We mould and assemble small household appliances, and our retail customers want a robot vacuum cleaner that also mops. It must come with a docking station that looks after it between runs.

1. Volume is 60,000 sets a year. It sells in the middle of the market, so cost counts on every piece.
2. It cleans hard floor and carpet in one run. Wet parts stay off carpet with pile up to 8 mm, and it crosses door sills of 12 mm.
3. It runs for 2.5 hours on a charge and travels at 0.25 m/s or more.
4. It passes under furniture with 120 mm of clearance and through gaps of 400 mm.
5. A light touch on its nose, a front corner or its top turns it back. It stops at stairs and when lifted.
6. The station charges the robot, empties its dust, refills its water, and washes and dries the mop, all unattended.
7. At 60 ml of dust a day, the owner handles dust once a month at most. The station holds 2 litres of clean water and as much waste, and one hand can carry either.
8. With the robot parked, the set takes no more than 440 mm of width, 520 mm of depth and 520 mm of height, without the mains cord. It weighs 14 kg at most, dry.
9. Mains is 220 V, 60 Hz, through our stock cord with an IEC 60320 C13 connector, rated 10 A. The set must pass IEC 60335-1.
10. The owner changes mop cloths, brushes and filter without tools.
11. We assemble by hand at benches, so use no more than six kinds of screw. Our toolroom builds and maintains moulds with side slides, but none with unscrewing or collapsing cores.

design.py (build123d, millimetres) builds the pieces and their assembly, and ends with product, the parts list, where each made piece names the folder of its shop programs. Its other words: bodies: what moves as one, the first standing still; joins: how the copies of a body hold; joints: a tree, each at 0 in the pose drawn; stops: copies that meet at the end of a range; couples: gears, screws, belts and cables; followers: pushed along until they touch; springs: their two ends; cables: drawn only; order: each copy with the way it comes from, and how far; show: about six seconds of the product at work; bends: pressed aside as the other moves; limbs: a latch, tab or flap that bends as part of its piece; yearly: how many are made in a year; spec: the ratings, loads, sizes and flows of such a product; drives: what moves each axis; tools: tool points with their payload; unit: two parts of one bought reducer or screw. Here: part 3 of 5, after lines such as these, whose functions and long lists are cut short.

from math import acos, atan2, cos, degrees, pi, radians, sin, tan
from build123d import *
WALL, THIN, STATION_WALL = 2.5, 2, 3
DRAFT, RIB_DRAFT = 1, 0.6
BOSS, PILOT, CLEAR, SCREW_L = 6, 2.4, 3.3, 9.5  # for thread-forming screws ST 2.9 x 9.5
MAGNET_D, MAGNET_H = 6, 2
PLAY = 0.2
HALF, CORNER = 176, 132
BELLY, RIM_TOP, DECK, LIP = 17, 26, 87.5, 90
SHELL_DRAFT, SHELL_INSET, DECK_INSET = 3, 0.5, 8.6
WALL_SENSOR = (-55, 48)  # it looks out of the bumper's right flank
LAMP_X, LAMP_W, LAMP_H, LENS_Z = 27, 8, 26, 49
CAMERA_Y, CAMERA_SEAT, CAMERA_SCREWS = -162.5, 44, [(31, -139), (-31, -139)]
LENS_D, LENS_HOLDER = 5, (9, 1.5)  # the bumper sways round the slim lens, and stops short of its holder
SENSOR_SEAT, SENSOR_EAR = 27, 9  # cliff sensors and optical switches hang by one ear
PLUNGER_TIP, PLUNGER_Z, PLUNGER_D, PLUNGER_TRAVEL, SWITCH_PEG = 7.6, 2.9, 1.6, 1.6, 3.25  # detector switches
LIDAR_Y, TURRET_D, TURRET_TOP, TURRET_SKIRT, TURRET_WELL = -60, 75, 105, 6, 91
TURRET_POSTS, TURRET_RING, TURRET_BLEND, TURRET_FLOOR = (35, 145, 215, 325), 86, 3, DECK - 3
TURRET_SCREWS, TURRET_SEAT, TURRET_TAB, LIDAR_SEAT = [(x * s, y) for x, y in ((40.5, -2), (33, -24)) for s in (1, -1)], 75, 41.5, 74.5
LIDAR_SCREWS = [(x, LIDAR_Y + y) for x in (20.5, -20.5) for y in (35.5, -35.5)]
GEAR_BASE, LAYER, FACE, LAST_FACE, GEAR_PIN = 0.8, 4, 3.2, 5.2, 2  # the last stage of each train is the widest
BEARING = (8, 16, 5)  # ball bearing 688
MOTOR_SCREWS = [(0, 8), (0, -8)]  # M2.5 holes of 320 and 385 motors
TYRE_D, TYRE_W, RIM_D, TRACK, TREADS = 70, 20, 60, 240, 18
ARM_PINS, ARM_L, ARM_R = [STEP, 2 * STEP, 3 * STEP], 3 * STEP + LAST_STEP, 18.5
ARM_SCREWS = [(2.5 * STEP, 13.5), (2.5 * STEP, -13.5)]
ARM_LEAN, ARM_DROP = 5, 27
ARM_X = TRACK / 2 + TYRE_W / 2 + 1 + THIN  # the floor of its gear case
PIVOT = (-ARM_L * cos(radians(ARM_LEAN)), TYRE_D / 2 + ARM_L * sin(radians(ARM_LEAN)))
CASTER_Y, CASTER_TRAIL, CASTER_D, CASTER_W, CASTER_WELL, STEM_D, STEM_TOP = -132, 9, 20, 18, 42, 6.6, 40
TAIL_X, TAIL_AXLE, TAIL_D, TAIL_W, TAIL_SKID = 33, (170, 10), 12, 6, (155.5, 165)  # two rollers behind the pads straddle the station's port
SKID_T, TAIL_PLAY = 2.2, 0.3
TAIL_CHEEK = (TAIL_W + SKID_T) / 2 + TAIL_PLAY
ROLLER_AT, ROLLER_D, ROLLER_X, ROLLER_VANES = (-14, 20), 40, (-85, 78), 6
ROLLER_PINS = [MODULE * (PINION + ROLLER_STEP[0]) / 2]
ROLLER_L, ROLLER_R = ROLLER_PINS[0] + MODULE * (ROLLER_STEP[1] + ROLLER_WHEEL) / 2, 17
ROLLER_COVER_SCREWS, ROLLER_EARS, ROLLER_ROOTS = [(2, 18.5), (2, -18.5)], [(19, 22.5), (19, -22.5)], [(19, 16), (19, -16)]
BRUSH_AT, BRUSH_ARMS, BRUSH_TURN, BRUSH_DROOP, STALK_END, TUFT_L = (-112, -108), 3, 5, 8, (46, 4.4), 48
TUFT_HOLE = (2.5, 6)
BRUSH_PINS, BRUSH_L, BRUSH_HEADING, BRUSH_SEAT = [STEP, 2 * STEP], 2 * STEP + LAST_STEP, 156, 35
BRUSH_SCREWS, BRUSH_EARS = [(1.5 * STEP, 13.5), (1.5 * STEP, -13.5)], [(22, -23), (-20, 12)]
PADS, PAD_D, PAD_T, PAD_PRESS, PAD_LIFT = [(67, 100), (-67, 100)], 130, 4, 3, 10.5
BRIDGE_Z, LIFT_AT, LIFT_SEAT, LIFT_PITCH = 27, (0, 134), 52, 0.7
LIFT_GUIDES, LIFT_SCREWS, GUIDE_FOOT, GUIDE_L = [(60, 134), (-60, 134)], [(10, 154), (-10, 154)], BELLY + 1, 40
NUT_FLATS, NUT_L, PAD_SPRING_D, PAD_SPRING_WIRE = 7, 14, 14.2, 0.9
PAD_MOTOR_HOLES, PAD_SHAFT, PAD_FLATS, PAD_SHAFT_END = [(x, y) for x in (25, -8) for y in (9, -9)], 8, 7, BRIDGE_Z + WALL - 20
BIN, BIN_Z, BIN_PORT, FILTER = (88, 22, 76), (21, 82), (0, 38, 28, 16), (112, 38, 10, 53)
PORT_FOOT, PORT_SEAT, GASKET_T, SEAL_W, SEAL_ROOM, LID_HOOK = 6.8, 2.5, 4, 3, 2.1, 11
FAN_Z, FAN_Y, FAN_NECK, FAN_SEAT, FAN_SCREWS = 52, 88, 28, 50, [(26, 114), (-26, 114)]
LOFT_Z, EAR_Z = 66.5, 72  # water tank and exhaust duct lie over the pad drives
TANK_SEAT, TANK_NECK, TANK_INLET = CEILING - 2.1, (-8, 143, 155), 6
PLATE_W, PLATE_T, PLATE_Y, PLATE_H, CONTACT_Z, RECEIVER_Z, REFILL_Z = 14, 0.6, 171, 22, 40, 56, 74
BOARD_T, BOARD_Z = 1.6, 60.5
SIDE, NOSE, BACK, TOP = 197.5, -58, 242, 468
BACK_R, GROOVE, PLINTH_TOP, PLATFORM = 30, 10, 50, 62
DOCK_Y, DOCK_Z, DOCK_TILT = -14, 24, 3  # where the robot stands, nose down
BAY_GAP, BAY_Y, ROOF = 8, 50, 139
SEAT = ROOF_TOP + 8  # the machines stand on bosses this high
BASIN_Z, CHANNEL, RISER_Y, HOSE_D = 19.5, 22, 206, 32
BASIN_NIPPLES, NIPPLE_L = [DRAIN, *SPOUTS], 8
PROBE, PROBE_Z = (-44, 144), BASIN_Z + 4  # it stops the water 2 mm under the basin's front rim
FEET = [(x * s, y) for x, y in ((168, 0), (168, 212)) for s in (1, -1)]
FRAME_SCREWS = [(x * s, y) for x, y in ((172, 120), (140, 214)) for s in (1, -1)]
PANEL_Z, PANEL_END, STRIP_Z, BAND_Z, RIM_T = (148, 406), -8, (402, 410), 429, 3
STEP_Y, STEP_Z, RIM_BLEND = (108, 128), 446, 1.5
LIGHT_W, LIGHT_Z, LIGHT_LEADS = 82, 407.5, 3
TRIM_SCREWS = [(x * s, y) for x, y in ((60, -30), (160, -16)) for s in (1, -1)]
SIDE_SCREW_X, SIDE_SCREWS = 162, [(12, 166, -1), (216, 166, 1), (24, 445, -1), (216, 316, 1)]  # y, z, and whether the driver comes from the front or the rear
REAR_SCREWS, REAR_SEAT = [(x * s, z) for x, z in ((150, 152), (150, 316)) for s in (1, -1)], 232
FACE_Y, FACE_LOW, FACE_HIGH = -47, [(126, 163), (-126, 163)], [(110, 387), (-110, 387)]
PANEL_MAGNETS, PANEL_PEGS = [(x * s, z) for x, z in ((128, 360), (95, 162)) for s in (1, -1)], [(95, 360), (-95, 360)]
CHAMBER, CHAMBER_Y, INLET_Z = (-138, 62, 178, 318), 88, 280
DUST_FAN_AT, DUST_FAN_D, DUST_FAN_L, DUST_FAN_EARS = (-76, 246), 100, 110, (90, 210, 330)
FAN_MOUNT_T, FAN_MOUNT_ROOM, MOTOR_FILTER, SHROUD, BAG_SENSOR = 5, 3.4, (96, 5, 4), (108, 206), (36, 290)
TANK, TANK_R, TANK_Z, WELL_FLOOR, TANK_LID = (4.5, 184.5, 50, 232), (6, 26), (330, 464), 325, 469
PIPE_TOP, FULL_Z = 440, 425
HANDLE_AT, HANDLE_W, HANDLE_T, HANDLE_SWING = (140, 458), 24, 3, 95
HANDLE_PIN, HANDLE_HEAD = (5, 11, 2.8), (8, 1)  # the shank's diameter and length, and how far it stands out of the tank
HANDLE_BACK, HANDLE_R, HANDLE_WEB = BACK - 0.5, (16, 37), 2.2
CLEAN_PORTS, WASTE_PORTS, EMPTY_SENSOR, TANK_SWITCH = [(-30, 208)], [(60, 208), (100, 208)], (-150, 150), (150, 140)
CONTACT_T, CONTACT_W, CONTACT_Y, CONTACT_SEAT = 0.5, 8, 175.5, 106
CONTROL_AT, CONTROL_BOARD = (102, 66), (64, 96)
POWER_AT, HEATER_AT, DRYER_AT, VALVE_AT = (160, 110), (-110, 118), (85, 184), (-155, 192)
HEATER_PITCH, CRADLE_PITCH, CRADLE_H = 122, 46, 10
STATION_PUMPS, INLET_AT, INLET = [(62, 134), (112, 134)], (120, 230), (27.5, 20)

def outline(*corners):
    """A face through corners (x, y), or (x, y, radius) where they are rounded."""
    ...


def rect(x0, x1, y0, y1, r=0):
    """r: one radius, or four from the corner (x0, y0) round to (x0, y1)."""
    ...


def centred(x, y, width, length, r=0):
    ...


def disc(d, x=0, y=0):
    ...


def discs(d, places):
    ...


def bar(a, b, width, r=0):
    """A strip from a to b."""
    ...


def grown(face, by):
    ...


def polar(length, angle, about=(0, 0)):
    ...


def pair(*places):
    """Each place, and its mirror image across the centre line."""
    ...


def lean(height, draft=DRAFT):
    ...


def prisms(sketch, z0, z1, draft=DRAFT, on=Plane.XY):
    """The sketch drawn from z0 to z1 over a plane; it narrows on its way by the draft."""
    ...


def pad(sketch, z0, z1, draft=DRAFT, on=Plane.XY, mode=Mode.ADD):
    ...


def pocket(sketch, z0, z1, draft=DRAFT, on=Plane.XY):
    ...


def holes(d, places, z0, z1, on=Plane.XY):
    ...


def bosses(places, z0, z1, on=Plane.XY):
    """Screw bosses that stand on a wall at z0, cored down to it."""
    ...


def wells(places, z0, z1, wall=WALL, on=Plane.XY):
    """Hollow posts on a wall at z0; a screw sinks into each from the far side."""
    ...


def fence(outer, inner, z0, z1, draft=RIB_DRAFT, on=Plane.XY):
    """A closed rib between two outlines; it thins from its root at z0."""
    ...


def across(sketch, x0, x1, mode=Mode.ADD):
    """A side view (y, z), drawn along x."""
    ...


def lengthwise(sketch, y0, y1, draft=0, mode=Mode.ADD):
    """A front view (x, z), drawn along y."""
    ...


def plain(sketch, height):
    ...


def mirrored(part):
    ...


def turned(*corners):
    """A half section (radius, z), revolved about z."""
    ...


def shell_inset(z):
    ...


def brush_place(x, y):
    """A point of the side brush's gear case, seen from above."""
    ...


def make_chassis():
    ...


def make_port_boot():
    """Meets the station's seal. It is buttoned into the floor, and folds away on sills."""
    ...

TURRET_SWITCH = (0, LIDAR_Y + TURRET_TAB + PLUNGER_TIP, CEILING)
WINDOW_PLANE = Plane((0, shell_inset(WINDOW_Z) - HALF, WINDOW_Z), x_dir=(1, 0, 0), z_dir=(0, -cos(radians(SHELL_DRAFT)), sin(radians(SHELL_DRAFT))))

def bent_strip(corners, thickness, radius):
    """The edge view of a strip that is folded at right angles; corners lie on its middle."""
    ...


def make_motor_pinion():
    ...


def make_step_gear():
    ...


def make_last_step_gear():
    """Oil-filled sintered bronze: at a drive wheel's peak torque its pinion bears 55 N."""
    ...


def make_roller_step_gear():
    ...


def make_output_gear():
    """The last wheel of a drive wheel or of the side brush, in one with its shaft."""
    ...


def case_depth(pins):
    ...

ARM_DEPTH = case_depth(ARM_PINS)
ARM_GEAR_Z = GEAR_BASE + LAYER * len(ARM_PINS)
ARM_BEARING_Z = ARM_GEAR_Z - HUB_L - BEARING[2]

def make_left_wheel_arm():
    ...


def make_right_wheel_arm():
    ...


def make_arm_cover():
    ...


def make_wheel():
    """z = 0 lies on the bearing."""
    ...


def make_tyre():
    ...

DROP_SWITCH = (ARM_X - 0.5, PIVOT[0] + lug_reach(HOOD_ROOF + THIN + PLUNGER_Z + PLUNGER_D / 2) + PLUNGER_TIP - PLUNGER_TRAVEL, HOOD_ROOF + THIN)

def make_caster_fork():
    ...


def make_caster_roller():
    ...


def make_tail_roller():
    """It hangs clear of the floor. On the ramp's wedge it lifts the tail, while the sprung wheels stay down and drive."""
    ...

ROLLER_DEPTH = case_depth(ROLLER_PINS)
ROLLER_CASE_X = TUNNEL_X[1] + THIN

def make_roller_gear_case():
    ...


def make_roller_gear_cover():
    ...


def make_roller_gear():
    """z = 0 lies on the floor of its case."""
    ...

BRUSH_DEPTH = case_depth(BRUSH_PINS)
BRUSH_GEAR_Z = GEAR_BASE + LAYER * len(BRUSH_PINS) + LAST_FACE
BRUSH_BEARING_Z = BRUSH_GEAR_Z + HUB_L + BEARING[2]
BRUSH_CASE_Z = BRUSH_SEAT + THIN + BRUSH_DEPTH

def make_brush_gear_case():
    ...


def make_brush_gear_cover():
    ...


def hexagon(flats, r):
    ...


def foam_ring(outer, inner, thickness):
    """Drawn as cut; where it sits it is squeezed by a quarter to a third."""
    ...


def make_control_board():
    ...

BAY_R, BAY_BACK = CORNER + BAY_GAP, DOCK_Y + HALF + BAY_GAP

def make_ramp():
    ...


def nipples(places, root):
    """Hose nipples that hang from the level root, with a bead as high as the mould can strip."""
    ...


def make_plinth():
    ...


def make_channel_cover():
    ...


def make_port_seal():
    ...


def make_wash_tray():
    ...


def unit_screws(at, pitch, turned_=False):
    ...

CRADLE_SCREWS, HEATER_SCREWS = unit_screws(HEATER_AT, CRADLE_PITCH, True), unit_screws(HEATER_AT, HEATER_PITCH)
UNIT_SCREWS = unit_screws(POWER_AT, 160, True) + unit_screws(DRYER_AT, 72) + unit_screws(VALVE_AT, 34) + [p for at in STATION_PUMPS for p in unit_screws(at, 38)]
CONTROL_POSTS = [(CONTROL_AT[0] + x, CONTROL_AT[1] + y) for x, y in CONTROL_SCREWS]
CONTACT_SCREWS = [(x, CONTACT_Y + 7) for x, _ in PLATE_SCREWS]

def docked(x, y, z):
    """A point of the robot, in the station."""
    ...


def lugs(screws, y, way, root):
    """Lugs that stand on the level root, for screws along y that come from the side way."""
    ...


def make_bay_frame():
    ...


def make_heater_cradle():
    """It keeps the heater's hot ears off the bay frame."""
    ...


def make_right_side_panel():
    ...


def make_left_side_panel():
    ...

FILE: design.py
def make_rear_cover():
    half, inner = SIDE - BACK_R + 1.7, BACK - STATION_WALL
    with BuildPart() as cover:
        lengthwise(rect(-half, half, PLATFORM + PLAY, STEP_Z - RIM_T, 1), inner, BACK)
        lengthwise([rect(-half + 4, half - 4, z - 0.7, z + 0.7) for z in (100, 350, 410)] + [rect(x - 0.7, x + 0.7, 70, 436) for x in (-138, 30, 138)], inner, inner - 2.5)
        wells(REAR_SCREWS, -inner, -REAR_SEAT, STATION_WALL, Plane.XZ)
        # a shroud leads the dust fan's air to its vents and keeps drips off the motor; a roof does that for the inlet
        bore, mouth = SHROUD
        fence(disc(bore + 2 * WALL, *DUST_FAN_AT), disc(bore, *DUST_FAN_AT), -inner, -mouth, on=Plane.XZ)
        lengthwise(centred(DUST_FAN_AT[0] + bore / 2, DUST_FAN_AT[1], 12, 5.4), mouth, inner - 7, RIB_DRAFT, Mode.SUBTRACT)  # the motor's cable passes here
        x, z = INLET_AT
        lengthwise(outline((x - 24, z + 14), (x, z + 19), (x + 24, z + 14), (x + 24, z + 16.4), (x, z + 21.4), (x - 24, z + 16.4)), inner, inner - 25, RIB_DRAFT)
        vents = [Pos(*DUST_FAN_AT) * centred(side * (4 + long / 2), 9 * k, long, 4, 1.9) for k in range(-4, 5) for long in [44 - k * k] for side in (1, -1)]
        vents += [centred(DRYER_AT[0] - 10, 170 + 9 * k, 40, 4, 1.9) for k in range(5)]
        lengthwise([*vents, centred(*INLET_AT, *INLET, 2)], inner, BACK, mode=Mode.SUBTRACT)
    return cover.part


def tower_plan(inset, y1):
    return rect(inset - SIDE, SIDE - inset, NOSE + inset, y1, (-NOSE - inset - 0.5, -NOSE - inset - 0.5, 0, 0))


def well_plan(out):
    return rect(-TANK[1] - out, TANK[1] + out, TANK[2] - out, TANK[3] + out, TANK_R[1] + out)


def rim_side(down, bottom):
    """The top's side view, down below its upper face, and all under it."""
    return outline((NOSE - 1, bottom), (BACK + 1, bottom), (BACK + 1, STEP_Z - down), (STEP_Y[1] + 1.2 - 0.6 * down, STEP_Z - down, 2 + down), (STEP_Y[0] + 1.2 - 0.6 * down, TOP - down, 5 - down), (NOSE - 1, TOP - down))


def make_tank_well():
    floor, rim = WELL_FLOOR + STATION_WALL, TOP - RIM_T
    with BuildPart() as well:
        pad(rect(-SIDE, SIDE, NOSE, BACK, (-NOSE - 0.5, -NOSE - 0.5, BACK_R, BACK_R)), STEP_Z - RIM_T, TOP, 0)
        across(rim_side(0, 300), -SIDE - 1, SIDE + 1, Mode.INTERSECT)
        fillet([edge for edge in well.edges() if edge.bounding_box().min.Z > STEP_Z - 0.1 and abs(edge.center().X) + abs(edge.center().Y - sum(STEP_Y) / 2) > 100], RIM_BLEND)
        across(rim_side(RIM_T, 400), -SIDE - 1, SIDE + 1, Mode.SUBTRACT)
        add(prisms(well_plan(0.8 + STATION_WALL), TOP, WELL_FLOOR)[0] & prisms(rim_side(0, 300), -SIDE, SIDE, 0, Plane.YZ)[0])
        pocket(well_plan(0.8), TOP, floor)
        pad(rect(-1.6, 1.6, TANK[2], TANK[3]), floor, floor + 60, RIB_DRAFT)
        pad([centred(x, y, 2, 30, 0.8) for x, y in pair((30, 90), (150, 90), (150, 180))], floor, TANK_Z[0], 0)
        ports = CLEAN_PORTS + WASTE_PORTS
        pad(discs(7.2, ports), floor, floor + 11, RIB_DRAFT)
        nipples(ports, WELL_FLOOR)
        pocket(discs(3.9, ports), floor + 11, WELL_FLOOR - NIPPLE_L, RIB_DRAFT)
        bosses(TRIM_SCREWS, rim, rim - 10)
        for (y, z, way), root in zip(SIDE_SCREWS[2:], (rim, WELL_FLOOR)):
            lugs(pair((SIDE_SCREW_X, z)), y - way * PLAY, way, root)
        lugs(REAR_SCREWS[2:], REAR_SEAT - 0.3, 1, WELL_FLOOR)
    return well.part


def make_upper_band():
    top = TOP - RIM_T
    with BuildPart() as band:
        pad(tower_plan(0, 10), top, BAND_Z, RIB_DRAFT)
        pocket(tower_plan(STATION_WALL, 20), top, BAND_Z + THIN, RIB_DRAFT)
        pocket(rect(-SIDE - 1, SIDE + 1, -PLAY, 30), BAND_Z, top, 0)
        holes(10.9, TRIM_SCREWS, BAND_Z, BAND_Z + THIN)
    return band.part


def make_silver_strip():
    low, knee = STRIP_Z
    at = lambda inset, z, y1: Pos(0, 0, z) * tower_plan(inset, y1)
    with BuildPart() as strip:
        loft([at(GROOVE + 0.2, low, 10), at(GROOVE, knee, 10), at(0.8, BAND_Z - 1.5, 10), at(0.8, BAND_Z, 10)], ruled=True)
        loft([at(GROOVE + 2.4, low + WALL, 20), at(GROOVE + 2.2, knee + 0.5, 20), at(3.2, BAND_Z, 20)], ruled=True, mode=Mode.SUBTRACT)
        pocket(rect(-SIDE - 1, SIDE + 1, -PLAY, 30), low, BAND_Z, 0)
        pad([centred(x, 4, 16, 14, 2) for x, _ in FACE_HIGH], low, low + WALL, 0)
        wells(TRIM_SCREWS, low + WALL, TOP - RIM_T - 10)
        lugs(FACE_HIGH, 0.6, -1, low)
        lengthwise(discs(2.4, pair((LIGHT_LEADS, LIGHT_Z))), NOSE, NOSE + GROOVE + 4, mode=Mode.SUBTRACT)
    return strip.part


def chamber_mouth(out=0):
    x0, x1, z0, z1 = CHAMBER
    return rect(x0 - out, x1 + out, z0 - out, z1 + out, 12 + out)


def dust_fan_screws():
    return [polar(DUST_FAN_D / 2 + 10, angle, DUST_FAN_AT) for angle in DUST_FAN_EARS]

def make_front_frame():
    """It closes the tower behind the front panel, and holds the bag's chamber."""
    inner, rear, inset = FACE_Y + STATION_WALL, CHAMBER_Y + STATION_WALL, FACE_Y - NOSE
    tray = lambda t: prisms(tower_plan(inset + t, 5), 100, TOP, 0)[0] & prisms(rect(-SIDE, SIDE, PANEL_Z[0] + 1 + t, STRIP_Z[0] - PLAY - t), PLAY, -NOSE, DRAFT, Plane.XZ)[0]
    with BuildPart() as frame:
        add(tray(0) - tray(STATION_WALL))
        lengthwise(chamber_mouth(STATION_WALL), inner, rear, DRAFT)
        lengthwise(chamber_mouth(), FACE_Y, CHAMBER_Y, DRAFT, Mode.SUBTRACT)
        wells(FACE_LOW + FACE_HIGH, -inner, -0.6, STATION_WALL, Plane.XZ)
        lengthwise(disc(HOSE_D + 0.4, 0, INLET_Z), rear, rear + 14, RIB_DRAFT)
        lengthwise(disc(HOSE_D + 0.4, 0, INLET_Z), CHAMBER_Y, CHAMBER_Y - 18, RIB_DRAFT)
        lengthwise(disc(HOSE_D - 3.6, 0, INLET_Z), CHAMBER_Y - 18, rear + 14, RIB_DRAFT, Mode.SUBTRACT)
        lengthwise([centred(DUST_FAN_AT[0] + 7 * k, DUST_FAN_AT[1], 4.5, 34 - 4 * k * k, 2) for k in range(-2, 3)], CHAMBER_Y, rear, mode=Mode.SUBTRACT)
        bore, thick, ribs = MOTOR_FILTER  # the motor's filter lies in a ring, on ribs that keep it off the slots
        fence(disc(bore + 2 * THIN, *DUST_FAN_AT), disc(bore, *DUST_FAN_AT), -CHAMBER_Y, ribs + thick - 0.5 - CHAMBER_Y, on=Plane.XZ)
        lengthwise([bar(polar(20, angle, DUST_FAN_AT), polar(bore / 2 + 0.5, angle, DUST_FAN_AT), 1.8, 0.6) for angle in range(0, 360, 30)], CHAMBER_Y, CHAMBER_Y - ribs, RIB_DRAFT)
        lengthwise(disc(8, *BAG_SENSOR), CHAMBER_Y, rear, mode=Mode.SUBTRACT)
        lengthwise(discs(BOSS + 0.2, dust_fan_screws()), CHAMBER_Y, CHAMBER_Y - 7, RIB_DRAFT)
        lengthwise(discs(PILOT, dust_fan_screws()), rear, CHAMBER_Y - 5.6, RIB_DRAFT, Mode.SUBTRACT)
        lengthwise(discs(9.4, PANEL_MAGNETS), FACE_Y, FACE_Y - 3)
        lengthwise(discs(MAGNET_D + 0.1, PANEL_MAGNETS), FACE_Y - 3 + MAGNET_H, FACE_Y - 3, mode=Mode.SUBTRACT)
        lengthwise([disc(7.2, *PANEL_PEGS[0]), centred(*PANEL_PEGS[1], 8.6, 7.2, 3.5)], FACE_Y, inner, mode=Mode.SUBTRACT)
    return frame.part


def make_motor_filter():
    """Open-cell foam: it stops what a torn bag lets by."""
    return plain(disc(MOTOR_FILTER[0] + 1.5), MOTOR_FILTER[1])


def make_bag_door():
    with BuildPart() as door:
        lengthwise(chamber_mouth(6), FACE_Y, FACE_Y - WALL)
        fence(chamber_mouth(-2.75), chamber_mouth(-4.3), -FACE_Y, -FACE_Y - 8, on=Plane.XZ)
        ribs = [rect(x - 0.8, x + 0.8, CHAMBER[2] + 3.6, CHAMBER[3] - 3.6) for x in range(CHAMBER[0] + 30, CHAMBER[1] - 20, 28)]
        lengthwise(ribs, FACE_Y, FACE_Y + 11, RIB_DRAFT)  # they bear the fan's 20 kPa
        grip = centred(sum(CHAMBER[:2]) / 2, CHAMBER[3] - 30, 70, 22, 8)
        lengthwise(grown(grip, WALL), FACE_Y, FACE_Y + 12, 3)
        lengthwise(grip, FACE_Y - WALL, FACE_Y + 12 - WALL, 3, Mode.SUBTRACT)
    return door.part


def make_door_seal():
    return foam_ring(chamber_mouth(1.2), chamber_mouth(-2.8), GASKET_T)


def make_front_panel():
    inner = NOSE + STATION_WALL
    with BuildPart() as panel:
        pad(tower_plan(0, 5), *PANEL_Z, 0)
        pocket([tower_plan(STATION_WALL, 10), rect(-SIDE - 1, SIDE + 1, PANEL_END, 10)], *PANEL_Z, 0)
        lengthwise([rect(-135, 135, z - 0.7, z + 0.7) for z in (PANEL_Z[0] + 4, 250, 335, PANEL_Z[1] - 8)], inner, inner + 3)
        lengthwise(discs(9.4, PANEL_MAGNETS), inner, FACE_Y - 3, RIB_DRAFT)
        lengthwise(discs(MAGNET_D + 0.1, PANEL_MAGNETS), FACE_Y - 3 - MAGNET_H, FACE_Y - 3, mode=Mode.SUBTRACT)
        lengthwise(discs(4, PANEL_MAGNETS), inner, FACE_Y - 3 - MAGNET_H, mode=Mode.SUBTRACT)
        lengthwise(discs(7.2, PANEL_PEGS), inner, FACE_Y + 5, DRAFT)
        lengthwise(discs(4, PANEL_PEGS), FACE_Y + 5, inner, RIB_DRAFT, Mode.SUBTRACT)
    return panel.part


# ---------------------------------------------------------------- station: dust fan, tanks, contacts
FAN_ROOM = DUST_FAN_L + 2 * FAN_MOUNT_ROOM


def make_fan_housing():
    """z = 0 lies on the bag chamber's rear wall."""
    ears = [polar(DUST_FAN_D / 2 + 10, angle) for angle in DUST_FAN_EARS]
    with BuildPart() as housing:
        pad(disc(DUST_FAN_D + 10), 0, FAN_ROOM + STATION_WALL)
        reach = DUST_FAN_D / 2 + 15
        pad([Rot(0, 0, angle) * rect(reach - 13, reach, -6, 6, (0, 1, 1, 0)) for angle in DUST_FAN_EARS], 0, WALL, 0)
        wedge = turned((reach - 13, WALL), (reach - 0.5, WALL), (reach - 13, 26))
        add([Rot(0, 0, angle) * (rib & wedge) for angle in DUST_FAN_EARS for rib in prisms([centred(reach - 6, y, 18, 1.8) for y in (5, -5)], WALL, 26, RIB_DRAFT)])  # gussets
        room = prisms(disc(DUST_FAN_D + 5), 0, FAN_ROOM)[0]
        add(room, mode=Mode.SUBTRACT)
        add([rib & room for rib in prisms([Rot(0, 0, angle) * rect(DUST_FAN_D / 2 - 0.5, reach, -1.9, 1.9) for angle in range(0, 360, 90)], FAN_ROOM, 12, RIB_DRAFT)])  # these centre the fan's heavy end
        pad([Rot(0, 0, angle) * rect(31.5, DUST_FAN_D / 2 + 2, -1.1, 1.1) for angle in range(45, 360, 90)], FAN_ROOM, FAN_ROOM - 30, RIB_DRAFT)  # these centre the motor
        pocket([Rot(0, 0, angle + k) * centred(41, 0, 14, 5, 2.4) for angle in range(0, 360, 90) for k in (-26, -13, 0, 13, 26)], FAN_ROOM, FAN_ROOM + STATION_WALL, 0)
        pocket([disc(10), *discs(CLEAR, ears)], 0, FAN_ROOM + STATION_WALL, 0)
    return housing.part


def make_fan_mount():
    """Closed-cell EPDM sponge; squeezed by a third, the pair holds the fan with about 60 N."""
    return foam_ring(disc(60), disc(44), FAN_MOUNT_T)


def tank_plan(out=0):
    x0, x1, y0, y1 = TANK
    return rect(x0 - out, x1 + out, y0 - out, y1 + out, tuple(TANK_R[k] + out for k in (0, 1, 1, 0)))


def tank(ports):
    low, high = TANK_Z
    with BuildPart() as tub:
        pad(tank_plan(), high, low)
        pocket(tank_plan(-THIN), high, low + THIN)
        ribs = prisms([centred(x, HANDLE_AT[0], 22, 12.4) for x in TANK[:2]], low + THIN, high - 3, RIB_DRAFT)  # seats for the handle's pins
        add([rib & prisms(tank_plan(-1), high, low)[0] for rib in ribs])
        pocket([centred(x, HANDLE_AT[0], 17.6, 7.8, 1) for x in TANK[:2]], low, HANDLE_AT[1] - 5, RIB_DRAFT)
        pad(discs(14.6, ports), low + THIN, PIPE_TOP, RIB_DRAFT)  # stand pipes: a lifted tank doesn't leak
        pocket(discs(11, ports), low, PIPE_TOP, RIB_DRAFT)
        for x, way in zip(TANK[:2], (1, -1)):
            across(disc(HANDLE_PIN[0] - 0.06, *HANDLE_AT), x - way, x + way * (HANDLE_PIN[1] - HANDLE_PIN[2]), Mode.SUBTRACT)
    return tub.part


def make_waste_tank():
    low = TANK_Z[0]
    with BuildPart() as tub:
        add(tank(WASTE_PORTS))
        pad(disc(MAGNET_D + 4, *TANK_SWITCH), low + THIN, low + THIN + MAGNET_H)  # a magnet tells the station that the tank is in
        holes(MAGNET_D + 0.1, [TANK_SWITCH], low, low + MAGNET_H)
    return tub.part


def make_clean_tank():
    return mirrored(tank([(-x, y) for x, y in CLEAN_PORTS]))


def make_right_tank_lid():
    seat, front, ceiling, skirt = TANK_Z[1], HANDLE_AT[0] - HANDLE_W / 2 - 1, TANK_LID - WALL, THIN + SEAL_ROOM
    with BuildPart() as lid:
        pad([tank_plan(), rect(0.5, 20, TANK[2], front, 1.5)], seat, seat + 3, 0)
        pad(outline((0.5, TANK[2], 1.5), (TANK[1], TANK[2], TANK_R[1]), (TANK[1], TANK[3], TANK_R[1]), (TANK[0], TANK[3], TANK_R[0]), (TANK[0], front), (0.5, front, 1.5)), seat + 3, TANK_LID, 6)
        y, z = HANDLE_AT
        stop = [(y - HANDLE_W / 2 - 0.08 - lean(level - z, HANDLE_SWING - 90), level) for level in (seat, TANK_LID)]
        across(outline((front - 4, seat), *stop, (front - 4, TANK_LID)), 0.75, TANK[0] + 1)  # the raised handle lies flat against this
        pocket(tank_plan(-THIN), seat, ceiling)
        fence(tank_plan(0.05 - skirt), tank_plan(-skirt - 1.3), ceiling, seat - 3)
        pad([rect(TANK[0] + skirt + 0.6, TANK[1] - skirt - 0.6, y - 0.8, y + 0.8) for y in range(86, 200, 36)], ceiling, ceiling - 10, RIB_DRAFT)  # they bear the vacuum
    return lid.part


def make_left_tank_lid():
    with BuildPart() as lid:
        add(mirrored(make_right_tank_lid()))
        holes(2, [(-30, TANK[3] - 14)], TANK_Z[1], TANK_LID)  # vent
    return lid.part


def make_tank_lid_seal():
    return foam_ring(tank_plan(SEAL_W - SEAL_ROOM - THIN), tank_plan(-SEAL_ROOM - THIN), 3)


def make_right_tank_handle():
    """Its crossbar is a ribbed channel, open below, which is deep in the way that a full tank's 37 N bend it."""
    (y, z), (x0, x1, y0, y1), out = HANDLE_AT, TANK, 0.8 + HANDLE_T
    low, high, corner = z - HANDLE_W / 2, z + HANDLE_W / 2, (x1 - TANK_R[1], y1 - TANK_R[1])
    with BuildPart() as handle:
        for edge in (low, high):
            fence(rect(x0 - out, x1 + out, y0 - out, HANDLE_BACK, (TANK_R[0] + out, TANK_R[1] + out, *reversed(HANDLE_R))), tank_plan(1.1), z, edge)
        across(rect(y - HANDLE_W / 2, BACK + 20, low, high, (HANDLE_W / 2, 0, 0, HANDLE_W / 2)), 0, SIDE, Mode.INTERSECT)
        cells = [rect(x, x + 22.4, y1 + 1.1 + HANDLE_WEB, HANDLE_BACK - HANDLE_WEB, 1) for x in range(12, 150, 24)]
        pocket([*cells, bar(polar(31, 91, corner), polar(30.4, 71, corner), 2.6, 1)], low, high - WALL, RIB_DRAFT)
        across(disc(HANDLE_PIN[0] + 0.25, y, z), 0, SIDE, Mode.SUBTRACT)
        for x, way in zip(TANK[:2], (-1, 1)):  # the pins' heads lie flush, and keep the legs on
            across(disc(HANDLE_HEAD[0] + 0.4, y, z), x + way * (HANDLE_PIN[2] - 0.1), x + way * (out + 0.5), Mode.SUBTRACT)
    return handle.part


def make_left_tank_handle():
    return mirrored(make_right_tank_handle())


def make_tank_seal():
    with BuildPart() as seal:
        add(turned((3.4, 0), (5.2, 0), (5.2, 5), (5.85, 6), (5.85, 7.5), (4.6, 11), (3.4, 11)))  # the stand pipe squeezes its bead by a fifth
    return seal.part


def contact_path():
    """From the screw's hole, as (y, z)."""
    y, (_, tip, z) = CONTACT_SCREWS[0][1], docked(0, PLATE_Y, CONTACT_Z)
    leaf, nose, low = CONTACT_Y - y, round(tip - y, 1), round(z - CONTACT_SEAT) - 3
    return [(5, -CONTACT_T / 2), (leaf, -CONTACT_T / 2), (leaf, low), (nose, low), (nose, low + 6)]


def make_charging_contact():
    with BuildPart() as contact:
        across(bent_strip(contact_path(), CONTACT_T, 2 * CONTACT_T), -CONTACT_W / 2, CONTACT_W / 2)
        holes(CLEAR, [(0, 0)], -CONTACT_T, 0)
    return contact.part


EAR = 1.5  # the thickness of a unit's fixing ears


def solid_of(*shapes):
    with BuildPart() as part:
        add(list(shapes))
    return part.part


def tapping_screw(head=5.5):
    r = 1.45
    return solid_of(turned((0, -SCREW_L), (0.3, -SCREW_L), (r, 2.3 - SCREW_L), (r, 0), (head / 2, 0), (head / 2, 0.8), (2.75, 0.9), (2.75, 1.4), (1.8, 2.4), (0, 2.4)))


def pan_screw(d, length, head, height):
    return solid_of(turned((0, -length), (d / 2, -length), (d / 2, 0), (head / 2, 0), (head / 2, height / 2), (head / 3, height), (0, height)))


def dowel(d, length):
    return solid_of(turned((0, 0), (d / 2 - 0.2, 0), (d / 2, 0.2), (d / 2, length - 0.2), (d / 2 - 0.2, length), (0, length)))


def headed_pin(d, length, head, height):
    return solid_of(turned((0, -length), (d / 2 - 0.3, -length), (d / 2, 0.3 - length), (d / 2, 0), (head / 2, 0), (head / 2, height), (0, height)))


def ring(bore, outside, width):
    return solid_of(turned((bore / 2, 0), (outside / 2, 0), (outside / 2, width), (bore / 2, width)))


def motor_can(d, length, encoder=False):
    with BuildPart() as can:
        pad(disc(d), 0, 5 - length, 0)
        fillet(can.edges().group_by(Axis.Z)[-1], 0.9)
        pad(disc(d - 1), 5 - length, -length, 0)
        pad(disc(10), 0, THIN, 0)
        pad(disc(d - 2) if encoder else disc(8), -length, -length - (7 if encoder else 2), 0)
        holes(2.34, [(0, 0)], -3, THIN)
        holes(2.5, MOTOR_SCREWS, -3.5, 0)
    return can.part


def motor_shaft():
    """Knurled under the pinion; the knurl is left off."""
    return solid_of(turned((0, -2.9), (1.15, -2.9), (1.15, 11.8), (0.95, 12), (0, 12)))


def pad_gear_motor():
    """Its shaft points down through z = 0, its motor toward +x."""
    with BuildPart() as unit:
        pad(rect(-14.5, 31.5, -16, 16, 3), 0, 25, 0)
        across(disc(24.4, 0, 12.6), 31.5, 62.5)
        pad(disc(10), 0, -0.8, 0)
        holes(PAD_SHAFT + 0.05, [(0, 0)], -0.8, 6)
        holes(3, PAD_MOTOR_HOLES, 0, 5)
    return unit.part


def pad_motor_shaft():
    with BuildPart() as shaft:
        pad(disc(PAD_SHAFT), 6, -2, 0)
        pad(hexagon(PAD_FLATS, 0.8), -2, -20, 0)
    return shaft.part


def lift_motor():
    x, y = LIFT_AT
    with BuildPart() as unit:
        pad(outline((x - 9, y - 9, 2), (x + 9, y - 9, 2), (x + 15, y + 24, 4), (x - 15, y + 24, 4)), LIFT_SEAT, LIFT_SEAT + EAR, 0)
        pad(centred(x, y, 12, 10, 1), LIFT_SEAT, LIFT_SEAT + 10, 0)
        pad((disc(12, x, y) & centred(x, y, 12, 10)).face(), LIFT_SEAT + 10, LIFT_SEAT + 26, 0)
        holes(4.05, [LIFT_AT], LIFT_SEAT, LIFT_SEAT + 6)
        holes(CLEAR, LIFT_SCREWS, LIFT_SEAT, LIFT_SEAT + EAR)
    return unit.part


def lift_nut():
    with BuildPart() as nut:
        pad(disc(11), -1.2, 0, 0)
        pad(hexagon(NUT_FLATS, 0.5), 0, NUT_L, 0)
        holes(4, [(0, 0)], -1.2, NUT_L)
    return nut.part


def suction_fan():
    with BuildPart() as fan:
        lengthwise(disc(58, 0, FAN_Z), FAN_Y, FAN_Y + 20)
        lengthwise(disc(FAN_NECK, 0, FAN_Z), FAN_Y - 5, FAN_Y)
        lengthwise(disc(32, 0, FAN_Z), FAN_Y + 20, FAN_Y + 32)
        across(rect(FAN_Y + 2, FAN_Y + 18, LOFT_Z + 1, FAN_Z + 29), -41.6, 0)
        pad(centred(0, FAN_SCREWS[0][1], 2 * FAN_SCREWS[0][0] + 9, 9, 4), FAN_SEAT, FAN_SEAT + EAR, 0)
        holes(CLEAR, FAN_SCREWS, FAN_SEAT, FAN_SEAT + EAR)
        lengthwise(disc(FAN_NECK - 3, 0, FAN_Z), FAN_Y - 5, FAN_Y + 2, mode=Mode.SUBTRACT)
        lengthwise(disc(54, 0, FAN_Z), FAN_Y + 2, FAN_Y + 18, mode=Mode.SUBTRACT)
        across(rect(FAN_Y + 3.5, FAN_Y + 16.5, LOFT_Z + 2.5, FAN_Z + 27), -41.6, 0, Mode.SUBTRACT)
        lengthwise(disc(3.05, 0, FAN_Z), FAN_Y + 18, FAN_Y + 26, mode=Mode.SUBTRACT)
    return fan.part


def fan_impeller(d, shaft):
    with BuildPart() as impeller:
        pad(disc(d), 0, 1, 0)
        pad([bar(polar(d * 3 / 16, angle), polar(d / 2 - 0.6, angle + 50), 0.8) for angle in range(0, 360, 40)], 1, 9, 0)
        pad(disc(shaft), 4, -10, 0)
    return impeller.part


def lidar_base():
    with BuildPart() as base:
        pad(disc(62), 69, TURRET_FLOOR, 0)
        pad([bar((0, 0), (x, y - LIDAR_Y), 9) for x, y in LIDAR_SCREWS] + [disc(9, x, y - LIDAR_Y) for x, y in LIDAR_SCREWS], LIDAR_SEAT - EAR, LIDAR_SEAT, 0)
        holes(CLEAR, [(x, y - LIDAR_Y) for x, y in LIDAR_SCREWS], 69, LIDAR_SEAT)
        holes(12.05, [(0, 0)], 76, TURRET_FLOOR)
    return base.part


def lidar_head():
    with BuildPart() as head:
        add(turned((0, 76), (6, 76), (6, TURRET_FLOOR + 0.5), (31, TURRET_FLOOR + 0.5), (31, TURRET_TOP - 4, 2), (0, TURRET_TOP - 4)))
        lengthwise(discs(7, pair((9, 93))), -32, -28.5, mode=Mode.SUBTRACT)
    return head.part


def camera_module():
    with BuildPart() as camera:
        lengthwise(rect(-35, 35, 41, 71, 4), CAMERA_Y, CAMERA_Y + 11)
        lengthwise(disc(LENS_HOLDER[0], 0, LENS_Z), CAMERA_Y, CAMERA_Y - LENS_HOLDER[1])
        lengthwise(disc(LENS_D, 0, LENS_Z), CAMERA_Y, CAMERA_Y - 7)
        lengthwise(disc(4, 0, LENS_Z), CAMERA_Y - 6.4, CAMERA_Y - 7, mode=Mode.SUBTRACT)
        pad([rect(x - 4, x + 4, CAMERA_Y + 10, y + 4, (0, 0, 3.9, 3.9)) for x, y in CAMERA_SCREWS], CAMERA_SEAT, CAMERA_SEAT + EAR, 0)
        holes(CLEAR, CAMERA_SCREWS, CAMERA_SEAT, CAMERA_SEAT + EAR)
    return camera.part


def bristle_tuft():
    """z = 0 lies at the stalk's end. Its tips reach 2 mm under the floor, which bends them; the filaments are drawn as one flat fan."""
    root = TUFT_HOLE[0] - 0.04
    with BuildPart() as tuft:
        pad(disc(root), -TUFT_HOLE[1], 1, 0)
        sections = ((1, root, root), (18, 1.5, 4), (33, 1.2, 7.5), (TUFT_L, 1, 14))
        loft([Pos(0, 0, z) * Face(Wire([Edge.make_ellipse(high / 2, wide / 2)])) if z > 1 else Pos(0, 0, z) * disc(root) for z, high, wide in sections], ruled=True)
    return tuft.part


def cliff_sensor():
    with BuildPart() as sensor:
        pad(centred(0, 0, 14, 8, 1), BELLY + 0.5 - SENSOR_SEAT, EAR, 0)
        pad(rect(-3.5, 3.5, 0, SENSOR_EAR + 3.5, (0, 0, 3.4, 3.4)), 0, EAR, 0)
        holes(CLEAR, [(0, SENSOR_EAR)], 0, EAR)
    return sensor.part


def optical_switch(body, slot, nose=2.5):
    """A flag enters its slot from the front. Body and slot are given as front views; the jaws end nose ahead of the beam."""
    with BuildPart() as switch:
        lengthwise(body, -nose, 5.5)
        lengthwise(slot, -3, 3, mode=Mode.SUBTRACT)
        pad(rect(-3.5, 3.5, 5, SENSOR_EAR + 3.5, (0, 0, 3.4, 3.4)), 0, EAR, 0)
        holes(CLEAR, [(0, SENSOR_EAR)], 0, EAR)
    return switch.part


def detector_switch():
    """12.8 x 6.5 x 5.8. It trips after 0.6 of its 2.5 mm stroke, and is pressed 1.6."""
    with BuildPart() as switch:
        pad([rect(-6.4, 6.4, -1.5, 5), *(rect(x - 0.6, x + 0.6, -5, -1.5) for x in (-5.08, 0, 5.08))], 0, 2 * PLUNGER_Z, 0)
        lengthwise(disc(PLUNGER_D + 0.05, 0, PLUNGER_Z), 3, 5, mode=Mode.SUBTRACT)
        lengthwise(disc(2.5, 0, PLUNGER_Z), -0.4, 3.1, mode=Mode.SUBTRACT)
        holes(2, pair((SWITCH_PEG, 0)), 0, 2 * PLUNGER_Z)
    return switch.part


def switch_plunger():
    with BuildPart() as plunger:
        lengthwise(disc(2.4, 0, PLUNGER_Z), 2.1, 3.1)
        lengthwise(disc(PLUNGER_D, 0, PLUNGER_Z), 3.1, PLUNGER_TIP)
    return plunger.part


def footed(width, length, height, pitch, r=3, *details):
    """A unit that stands on two ears along x."""
    with BuildPart() as unit:
        pad(centred(0, 0, width, length, r), 0, height, 0)
        pad(centred(0, 0, pitch + 8, 8, 3.9), 0, EAR, 0)
        holes(CLEAR, unit_screws((0, 0), pitch), 0, EAR)
        for detail in details:
            add(detail)
    return unit.part


def barbs(d, places, z0, z1):
    return prisms(discs(d, places), z0, z1, 0)


def wall_unit(barrel, body, depth):
    """A barrel through a wall at z = 0, and a body behind it."""
    return solid_of(*prisms(disc(7.9), 0, barrel, 0), *prisms(body, 0, -depth, 0))


def refill_nozzle():
    with BuildPart() as nozzle:
        add(turned((0, -9), (4, -9), (4, -3), (6, -3), (6, 0), (3.95, 0), (3.95, 8), (2, 9), (2, 22), (1.5, 23), (0, 23)))
        lengthwise(disc(4, 0, -6), 0, 14)
        holes(2, [(0, 0)], -7.5, 23)
        lengthwise(disc(2, 0, -6), 0, 14, mode=Mode.SUBTRACT)
    return nozzle.part


def refill_valve():
    """Its funnel finds the station's nozzle from 3.5 mm off, and its bore grips it. Its tail is a plug in the tank's neck."""
    tail = TANK_INLET / 2 + 0.25
    return solid_of(turned((1, -21), (2, -21), (tail, -18.5), (tail, -5), (4.2, -4), (4.2, 3.2), (6.5, 3.2), (6.5, 5.5), (5, 5.5), (1.85, 1), (1.85, -4), (1, -4)))


def hose_elbow():
    with BuildPart() as elbow:
        pad(disc(10), 0, -13, 0)
        lengthwise(disc(5.2, 0, -9), 0, 13)
        holes(6, [(0, 0)], 0, -11)
        lengthwise(disc(3.2, 0, -9), 0, 13, mode=Mode.SUBTRACT)
    return elbow.part


def hose_clip():
    """A spring band, drawn a little into the elbow that it squeezes."""
    return solid_of(ring(9.7, 10.9, 3.5), *prisms([bar(polar(5.2, angle), polar(8, angle), 0.6) for angle in (240, 300)], 0, 3.5, 0))


def basin_probe():
    """Water that reaches its two bare pins joins them."""
    floor = BASIN_Z - STATION_WALL
    return solid_of(turned((0, floor - 4), (6, floor - 4), (6, floor), (3.95, floor), (3.95, PROBE_Z), (0, PROBE_Z)), *barbs(1.5, pair((2.2, 0)), PROBE_Z, PROBE_Z + 2))


def stand_pipe_plug(bore=4):
    return turned((bore / 2, 0), (4.7, 0), (4.7, -8), (4, -10), (bore / 2, -10))


def inlet_valve():
    """The vacuum opens its bill; when the tank is carried, it keeps slopping water out of the pipe. The bill is drawn round and open."""
    return solid_of(stand_pipe_plug(6), turned((3, 0), (6.5, 0), (6.5, 1.5), (4, 1.5), (2.6, 13), (2, 13)))


def air_guard():
    """A membrane that passes air to the pump, but no spray or foam; the membrane is left off."""
    return solid_of(stand_pipe_plug(), turned((2, 0), (9, 0), (9, 7), (7.5, 7), (7.5, 2), (2, 2)))


def pick_up_hose():
    """Its plug sits in the stand pipe's top at z = 0, and its strainer just over the tank's floor."""
    foot, reach = TANK_Z[0] + THIN + 1.5 - PIPE_TOP, -20
    with BuildPart() as hose:
        with BuildLine(Plane.XZ):
            FilletPolyline((0, 0), (0, 11), (reach, 11), (reach, foot + 12), radius=9)
        with BuildSketch():
            Circle(3)
            Circle(2, mode=Mode.SUBTRACT)
        sweep()
        add(stand_pipe_plug())
        add(Pos(reach, 0, foot) * turned((5, 0), (6, 0), (6, 12), (2, 12), (2, 10), (5, 10)))
    return hose.part


def dust_fan():
    with BuildPart() as fan:
        add(turned((0, 23.1), (4.03, 23.1), (4.03, 15), (47, 15), (47, 3), (18, 3), (18, 0), (DUST_FAN_D / 2, 0, 6), (DUST_FAN_D / 2, 42), (31, 50), (31, DUST_FAN_L), (0, DUST_FAN_L)))
        holes(11, [polar(40, angle) for angle in range(0, 360, 30)], 15, 50)
        # brush holders; the housing's ribs enter their slots and take the torque
        pad([Rot(0, 0, angle) * rect(29, 40, *side) for angle in (45, 225) for side in ((-7, -1.15), (1.15, 7))], 96, 108, 0)
    return fan.part


def dust_bag():
    face = CHAMBER_Y - 9
    with BuildPart() as bag:
        lengthwise(chamber_mouth(-7), FACE_Y + 16, face)
        lengthwise(chamber_mouth(-8), FACE_Y + 17, face - 2, mode=Mode.SUBTRACT)
        lengthwise(disc(HOSE_D - 0.8, 0, INLET_Z), face - 2, face, mode=Mode.SUBTRACT)
    return bag.part


def dust_hose():
    with BuildPart() as hose:
        with BuildLine(Plane.YZ):
            FilletPolyline((RISER_Y, PLATFORM), (RISER_Y, INLET_Z), (CHAMBER_Y + STATION_WALL, INLET_Z), radius=50)
        with BuildSketch(Plane((0, RISER_Y, PLATFORM))):
            Circle(HOSE_D / 2 + 2)
            Circle(HOSE_D / 2 - 0.75, mode=Mode.SUBTRACT)
        sweep()
    return hose.part


def mains_inlet():
    """IEC 60320 C14, snapped into a panel of 3 mm; z = 0 lies on the cover's outer face."""
    pins, edge, behind = [(-7, -2), (7, -2), (0, 2)], INLET[0] / 2, -STATION_WALL - 0.1
    with BuildPart() as inlet:
        pad(centred(0, 0, 31, 24, 2), 0, 3, 0)
        pad(centred(0, 0, INLET[0] - 0.4, INLET[1] - 0.4, 2.3), 0, -16, 0)
        pocket(outline((-12.3, -8.3), (12.3, -8.3), (12.3, 3.3), (7.3, 8.3), (-7.3, 8.3), (-12.3, 3.3)), 3, -13.5, 0)
        pad([centred(x, y, 2, 4) for x, y in pins], -13.5, 1.5, 0)
        pad([centred(x, y, 0.8, 6.3) for x, y in pins], -16, -24, 0)
        lengthwise([outline((s * (edge - 0.5), behind), (s * (edge + 1), behind), (s * (edge - 0.5), behind - 6.9)) for s in (1, -1)], -4, 4)
    return inlet.part


def inlet_boot():
    """It shrouds the inlet's tabs; z = 0 lies on the cover's outer face."""
    face, (wide, high) = -STATION_WALL - 0.1, INLET
    with BuildPart() as boot:
        pad(centred(0, 0, wide + 6, high + 4, 4), face, -32, 0)
        pocket(centred(0, 0, wide + 2.6, high + 0.6, 2), face, face - 7, 0)
        pocket(centred(0, 0, wide - 1.6, high - 1.6, 1.7), face - 7, -30, 0)
        holes(5.1, [(0, 0)], -30, -32)
    return boot.part


# ---------------------------------------------------------------- places
ROBOT = Pos(0, DOCK_Y, DOCK_Z) * Rot(DOCK_TILT, 0, 0)
UP, DOWN, LEFT, RIGHT, FRONT, REAR = (0, 0, 1), (0, 0, -1), (-1, 0, 0), (1, 0, 0), (0, -1, 0), (0, 1, 0)
FLIP = Rot(180, 0, 0)
ARMS = [ROBOT * Plane((side * ARM_X, *PIVOT), x_dir=(0, *polar(1, -ARM_LEAN)), z_dir=(side, 0, 0)).location for side in (1, -1)]
ROLLER_DRIVE = ROBOT * Plane((ROLLER_CASE_X, ROLLER_AT[0], ROLLER_AT[1] + ROLLER_L), x_dir=DOWN, z_dir=RIGHT).location
BRUSH_DRIVE = ROBOT * Plane((*brush_place(0, 0), BRUSH_CASE_Z), x_dir=(*polar(1, BRUSH_HEADING), 0), z_dir=DOWN).location
TRAINS = [(ARMS[0], ARM_PINS, ARM_SCREWS), (ARMS[1], ARM_PINS, ARM_SCREWS), (BRUSH_DRIVE, BRUSH_PINS, BRUSH_SCREWS), (ROLLER_DRIVE, ROLLER_PINS, ROLLER_COVER_SCREWS)]
WHEELS = [arm * Pos(ARM_L, 0, ARM_BEARING_Z) for arm in ARMS]
TAIL_ROLLERS = [ROBOT * Plane((side * TAIL_X, *TAIL_AXLE), z_dir=(side, 0, 0)).location for side in (1, -1)]
PAD_DRIVES = [ROBOT * Pos(x, y) * Rot(0, 0, 0 if x > 0 else 180) for x, y in PADS]
WINDOW = ROBOT * WINDOW_PLANE.location
FULL_SENSOR = (120, TANK[2] - 0.8 - STATION_WALL + lean(TOP - FULL_Z), FULL_Z)  # it stops the air pump before the waste water reaches the stand pipes
INLET_PLACE = Plane((INLET_AT[0], BACK, INLET_AT[1]), x_dir=LEFT, z_dir=REAR).location
ELBOWS = [Pos(x, y, BASIN_Z - STATION_WALL - 1) for x, y in BASIN_NIPPLES] + [Pos(x, y, WELL_FLOOR - 1) * Rot(0, 0, 180) for x, y in CLEAN_PORTS + WASTE_PORTS]
SWITCHES = [*(ROBOT * Pos(*place) * Rot(0, 0, 180) for place in pair(DROP_SWITCH)), ROBOT * Pos(*TURRET_SWITCH) * FLIP]
BRUSH = ROBOT * Pos(*BRUSH_AT) * Rot(0, 0, BRUSH_HEADING)
WALL_SENSOR_X = shell_inset(WALL_SENSOR[1] + 5) + WALL + 1.2 - HALF
FAN_AXIS = Plane((DUST_FAN_AT[0], CHAMBER_Y + STATION_WALL, DUST_FAN_AT[1]), x_dir=RIGHT, z_dir=REAR).location * Rot(0, 0, 180)


def facing(point, way):
    """A place whose z points along way."""
    return Plane(point, z_dir=way).location


def on_level(places, z, way=UP, frame=ROBOT):
    return [frame * facing((x, y, z), way) for x, y in places]


def on_face(places, y, way):
    return [facing((x, y, z), way) for x, z in places]


def on_shell(along, z, way):
    """A place on the inside of the robot's leaning wall, at its left flank or its rear."""
    reach, (out, up) = HALF - shell_inset(z) - WALL, polar(1, SHELL_DRAFT)
    point = (reach, along, z) if way == RIGHT else (along, reach, z)
    return ROBOT * Plane(point, x_dir=REAR if way == RIGHT else RIGHT, z_dir=(way[0] * out, way[1] * out, up)).location


def in_rear_wall(z):
    return ROBOT * Plane((0, HALF - shell_inset(z + 5) - WALL, z), x_dir=RIGHT, z_dir=REAR).location


def in_bay_wall(z):
    return Plane((0, BAY_BACK + 2.6, docked(0, HALF, z)[2]), x_dir=RIGHT, z_dir=FRONT).location


def standing(at, turn=0):
    return Pos(*at, SEAT) * Rot(0, 0, turn)


if __name__ == "__main__":
    screw, washer_screw, wide_screw, magnet = tapping_screw(), tapping_screw(9), tapping_screw(12), dowel(MAGNET_D, MAGNET_H)
    step, pinion, output, shaft = make_step_gear(), make_motor_pinion(), make_output_gear(), motor_shaft()
    inner_ring, outer_ring = ring(BEARING[0], 10.6, BEARING[2]), ring(10.6, *BEARING[1:])
    bearings = [*WHEELS, BRUSH_DRIVE * Pos(BRUSH_L, 0, BRUSH_BEARING_Z - BEARING[2])]
    pump = footed(28, 28, 36, 38, 5, *barbs(24, [(0, 0)], 36, 62), *barbs(5, pair((6, 0)), 62, 70))
    each = lambda piece, places: [place * piece for place in places]
    assembly = Compound(children=[
        Location() * make_plinth(),  # Plinth-1
        Location() * make_channel_cover(),  # Channel cover-1

        *each(solid_of(turned((0, 0), (6, 0), (5.05, -2), (0, -2))), [Pos(x, y, 2) for x, y in FEET]),  # Foot
        *each(hose_elbow(), ELBOWS),  # Hose elbow
        *each(hose_clip(), [elbow * Pos(0, 0, -3.8) for elbow in ELBOWS]),  # Hose clip
        Pos(*PROBE) * basin_probe(),  # Basin probe-1
        ROBOT * Pos(*BIN_PORT[:2], PORT_SEAT) * make_port_seal(),  # Port seal-1
        Location() * make_ramp(),  # Ramp-1
        Location() * make_wash_tray(),  # Wash tray-1
        Location() * make_bay_frame(),  # Bay frame-1
        *each(screw, on_level(FRAME_SCREWS, PLATFORM - STATION_WALL, DOWN, Pos())),  # Frame screw
        *each(make_charging_contact(), [Pos(x, y, CONTACT_SEAT) for x, y in CONTACT_SCREWS]),  # Charging contact
        *each(screw, on_level(CONTACT_SCREWS, CONTACT_SEAT - CONTACT_T, DOWN, Pos())),  # Contact screw
        in_bay_wall(RECEIVER_Z) * wall_unit(2.6, centred(0, 0, 16, 10, 1), 6),  # Infrared beacon-1
        in_bay_wall(REFILL_Z) * refill_nozzle(),  # Refill nozzle-1
        Location() * make_right_side_panel(),  # Right side panel-1
        Location() * make_left_side_panel(),  # Left side panel-1
        *each(screw, [facing((s * SIDE_SCREW_X, y + way * WALL, z), (0, way, 0)) for y, z, way in SIDE_SCREWS for s in (1, -1)]),  # Side screw
        standing(POWER_AT, 90) * footed(150, 40, 100, 160),  # Power box-1
        standing(HEATER_AT) * make_heater_cradle(),  # Heater cradle-1
        *each(screw, on_level(CRADLE_SCREWS, SEAT + WALL, UP, Pos())),  # Cradle screw
        *each(screw, on_level(HEATER_SCREWS, SEAT + CRADLE_H + EAR, UP, Pos())),  # Heater screw
        standing(HEATER_AT) * Pos(0, 0, CRADLE_H) * footed(110, 30, 22, HEATER_PITCH, 6, *prisms(discs(5, pair((45, 12))), -15, -23, 0, Plane.XZ)),  # Water heater-1
        standing(DRYER_AT) * footed(60, 52, 50, 72, 14, *barbs(22, [(0, 0)], 0, ROOF - 4 - SEAT)),  # Dryer-1
        standing(VALVE_AT) * footed(22, 22, 22, 34, 2, *barbs(5, [(6, 0), (-6, 4), (-6, -4)], 22, 30), *prisms(disc(5, 0, 12), 11, 19, 0, Plane.XZ)),  # Water valve-1
        standing(STATION_PUMPS[0]) * pump,  # Fresh water pump-1
        standing(STATION_PUMPS[1]) * pump,  # Air pump-1
        *each(screw, on_level(UNIT_SCREWS, SEAT + EAR, UP, Pos())),  # Unit screw
        standing(CONTROL_AT) * make_control_board(),  # Control board-1
        *each(screw, on_level(CONTROL_POSTS, SEAT + BOARD_T, UP, Pos())),  # Control board screw
        Location() * make_tank_well(),  # Tank well-1
        Location() * make_upper_band(),  # Upper band-1
        Location() * make_silver_strip(),  # Silver strip-1
        *each(screw, on_level(TRIM_SCREWS, TOP - RIM_T - 10 - WALL, DOWN, Pos())),  # Trim screw
        Plane.XZ.offset(-NOSE - GROOVE - 0.05) * Pos(0, LIGHT_Z) * plain(centred(0, 0, LIGHT_W, 5, 1), 4),  # Light bar-1
        *each(make_tank_seal(), [Pos(x, y, WELL_FLOOR + STATION_WALL) for x, y in CLEAN_PORTS + WASTE_PORTS]),  # Tank seal
        *each(plain(centred(0, 0, 24, 14, 2), 4), [Pos(*FULL_SENSOR) * Rot(90 + DRAFT, 0, 0), Pos(*EMPTY_SENSOR, WELL_FLOOR - 4)]),  # Level sensor
        Pos(*TANK_SWITCH, WELL_FLOOR - 4) * plain(centred(0, 0, 16, 10, 1), 4),  # Tank switch-1
        Location() * make_front_frame(),  # Front frame-1
        facing((DUST_FAN_AT[0], CHAMBER_Y - MOTOR_FILTER[2], DUST_FAN_AT[1]), FRONT) * make_motor_filter(),  # Motor filter-1
        Plane((BAG_SENSOR[0], CHAMBER_Y + STATION_WALL, BAG_SENSOR[1]), x_dir=RIGHT, z_dir=FRONT) * wall_unit(STATION_WALL, centred(0, 0, 16, 10, 1), 6),  # Bag sensor-1
        *each(screw, on_face(FACE_LOW + FACE_HIGH, 0.6 - WALL, FRONT)),  # Face screw
        *each(magnet, on_face(PANEL_MAGNETS, FACE_Y - 3, REAR)),  # Frame magnet
        FAN_AXIS * make_fan_housing(),  # Fan housing-1
        FAN_AXIS * Pos(0, 0, FAN_MOUNT_ROOM) * dust_fan(),  # Dust fan-1
        FAN_AXIS * Pos(0, 0, FAN_MOUNT_ROOM + 13) * FLIP * fan_impeller(88, 8),  # Dust fan impeller-1
        *each(make_fan_mount(), [FAN_AXIS * Pos(0, 0, z + (FAN_MOUNT_ROOM - FAN_MOUNT_T) / 2) for z in (0, FAN_ROOM - FAN_MOUNT_ROOM)]),  # Fan mount
        *each(screw, on_face(dust_fan_screws(), CHAMBER_Y + STATION_WALL + WALL, REAR)),  # Fan housing screw
        Location() * dust_hose(),  # Dust hose-1
        Location() * make_rear_cover(),  # Rear cover-1
        INLET_PLACE * mains_inlet(),  # Mains inlet-1
        INLET_PLACE * inlet_boot(),  # Inlet boot-1
        *each(screw, on_face(REAR_SCREWS, REAR_SEAT + WALL, REAR)),  # Rear screw
        Location() * dust_bag(),  # Dust bag-1
        Location() * make_bag_door(),  # Bag door-1
        Plane.XZ.offset(-FACE_Y - GASKET_T).location * make_door_seal(),  # Door seal-1
        Location() * make_front_panel(),  # Front panel-1
        *each(magnet, on_face(PANEL_MAGNETS, FACE_Y - 3, FRONT)),  # Panel magnet
        Location() * make_waste_tank(),  # Waste tank-1
        Location() * make_clean_tank(),  # Clean tank-1
        Pos(*WASTE_PORTS[0], PIPE_TOP) * inlet_valve(),  # Inlet valve-1
        Pos(*WASTE_PORTS[1], PIPE_TOP) * air_guard(),  # Air guard-1
        Pos(*TANK_SWITCH, TANK_Z[0]) * magnet,  # Tank magnet-1
        Pos(*CLEAN_PORTS[0], PIPE_TOP) * pick_up_hose(),  # Pick-up hose-1
        *each(make_tank_lid_seal(), [Pos(0, 0, TANK_Z[1] - 3), Pos(0, sum(TANK[2:]), TANK_Z[1] - 3) * Rot(0, 0, 180)]),  # Tank lid seal
        Location() * make_right_tank_lid(),  # Right tank lid-1
        Location() * make_left_tank_lid(),  # Left tank lid-1
        Location() * make_right_tank_handle(),  # Right tank handle-1
        Location() * make_left_tank_handle(),  # Left tank handle-1
        *each(headed_pin(*HANDLE_PIN[:2], *HANDLE_HEAD), [facing((s * (x + out * HANDLE_PIN[2]), *HANDLE_AT), (s * out, 0, 0)) for s in (1, -1) for x, out in zip(TANK[:2], (-1, 1))]),  # Handle pin
        ROBOT * make_chassis(),  # Chassis-1
        ROBOT * Pos(*BIN_PORT[:2]) * make_port_boot(),  # Port boot-1
        ROBOT * Pos(0, CASTER_Y) * make_caster_fork(),  # Caster fork-1
        ROBOT * facing((0, CASTER_Y - CASTER_TRAIL, CASTER_D / 2), RIGHT) * make_caster_roller(),  # Caster roller-1
        ROBOT * facing((-12, CASTER_Y - CASTER_TRAIL, CASTER_D / 2), RIGHT) * dowel(3, 24),  # Caster axle-1
        ROBOT * Pos(0, CASTER_Y, STEM_TOP + 0.3) * washer_screw,  # Caster screw-1
        *each(make_tail_roller(), TAIL_ROLLERS),  # Tail roller
        *each(dowel(3, 12), [roller * Pos(0, 0, -TAIL_CHEEK - SKID_T / 2) for roller in TAIL_ROLLERS]),  # Tail axle
        ARMS[0] * make_left_wheel_arm(),  # Left wheel arm-1
        ARMS[1] * make_right_wheel_arm(),  # Right wheel arm-1
        *each(make_arm_cover(), [arm * Pos(0, 0, ARM_DEPTH) for arm in ARMS]),  # Arm cover
        BRUSH_DRIVE * make_brush_gear_case(),  # Brush gear case-1
        BRUSH_DRIVE * Pos(0, 0, BRUSH_DEPTH) * make_brush_gear_cover(),  # Brush gear cover-1
        ROLLER_DRIVE * make_roller_gear_case(),  # Roller gear case-1
        ROLLER_DRIVE * Pos(0, 0, ROLLER_DEPTH) * make_roller_gear_cover(),  # Roller gear cover-1
        *each(motor_can(27.7, 37.8, True), [arm * Pos(0, 0, -THIN) for arm in ARMS]),  # Wheel motor
        *each(shaft, [arm * Pos(0, 0, -THIN) for arm in ARMS]),  # Wheel motor shaft
        BRUSH_DRIVE * Pos(0, 0, -THIN) * motor_can(24.4, 27),  # Brush motor-1
        BRUSH_DRIVE * Pos(0, 0, -THIN) * shaft,  # Brush motor shaft-1
        ROLLER_DRIVE * Pos(0, 0, -THIN) * motor_can(27.7, 37.8),  # Roller motor-1
        ROLLER_DRIVE * Pos(0, 0, -THIN) * shaft,  # Roller motor shaft-1
        *each(pan_screw(2.5, 5, 5, 2.1), [train * Pos(*p) for train, _, _ in TRAINS for p in MOTOR_SCREWS]),  # Motor screw
        *each(pinion, [train * Pos(0, 0, GEAR_BASE - 0.6) for train, _, _ in TRAINS]),  # Motor pinion
        *each(dowel(GEAR_PIN, 20), [arm * Pos(x, 0, -0.8) for arm in ARMS for x in ARM_PINS]),  # Arm gear pin
        *each(dowel(GEAR_PIN, 16), [BRUSH_DRIVE * Pos(x, 0, -0.8) for x in BRUSH_PINS]),  # Brush gear pin
        ROLLER_DRIVE * Pos(ROLLER_PINS[0], 0, -0.8) * dowel(GEAR_PIN, 12),  # Roller gear pin-1
        *each(step, [train * Pos(x, 0, GEAR_BASE + k * LAYER) for train, pins, _ in TRAINS[:3] for k, x in enumerate(pins[:-1])]),  # Step gear
        *each(make_last_step_gear(), [train * Pos(pins[-1], 0, GEAR_BASE + (len(pins) - 1) * LAYER) for train, pins, _ in TRAINS[:3]]),  # Last step gear
        ROLLER_DRIVE * Pos(ROLLER_PINS[0], 0, GEAR_BASE) * make_roller_step_gear(),  # Roller step gear-1
        *each(output, [*(arm * Pos(ARM_L, 0, ARM_GEAR_Z) for arm in ARMS), BRUSH_DRIVE * Pos(BRUSH_L, 0, BRUSH_GEAR_Z) * FLIP]),  # Output gear
        ROLLER_DRIVE * Pos(ROLLER_L) * make_roller_gear(),  # Roller gear-1
        *each(screw, [train * Pos(*p, case_depth(pins) + THIN) for train, pins, screws in TRAINS for p in screws]),  # Gear cover screw
        *each(inner_ring, bearings),  # Bearing inner ring
        *each(outer_ring, bearings),  # Bearing outer ring
        *each(make_wheel(), WHEELS),  # Wheel
        *each(make_tyre(), [wheel * Pos(0, 0, TRACK / 2 - ARM_X - ARM_BEARING_Z) for wheel in WHEELS]),  # Tyre
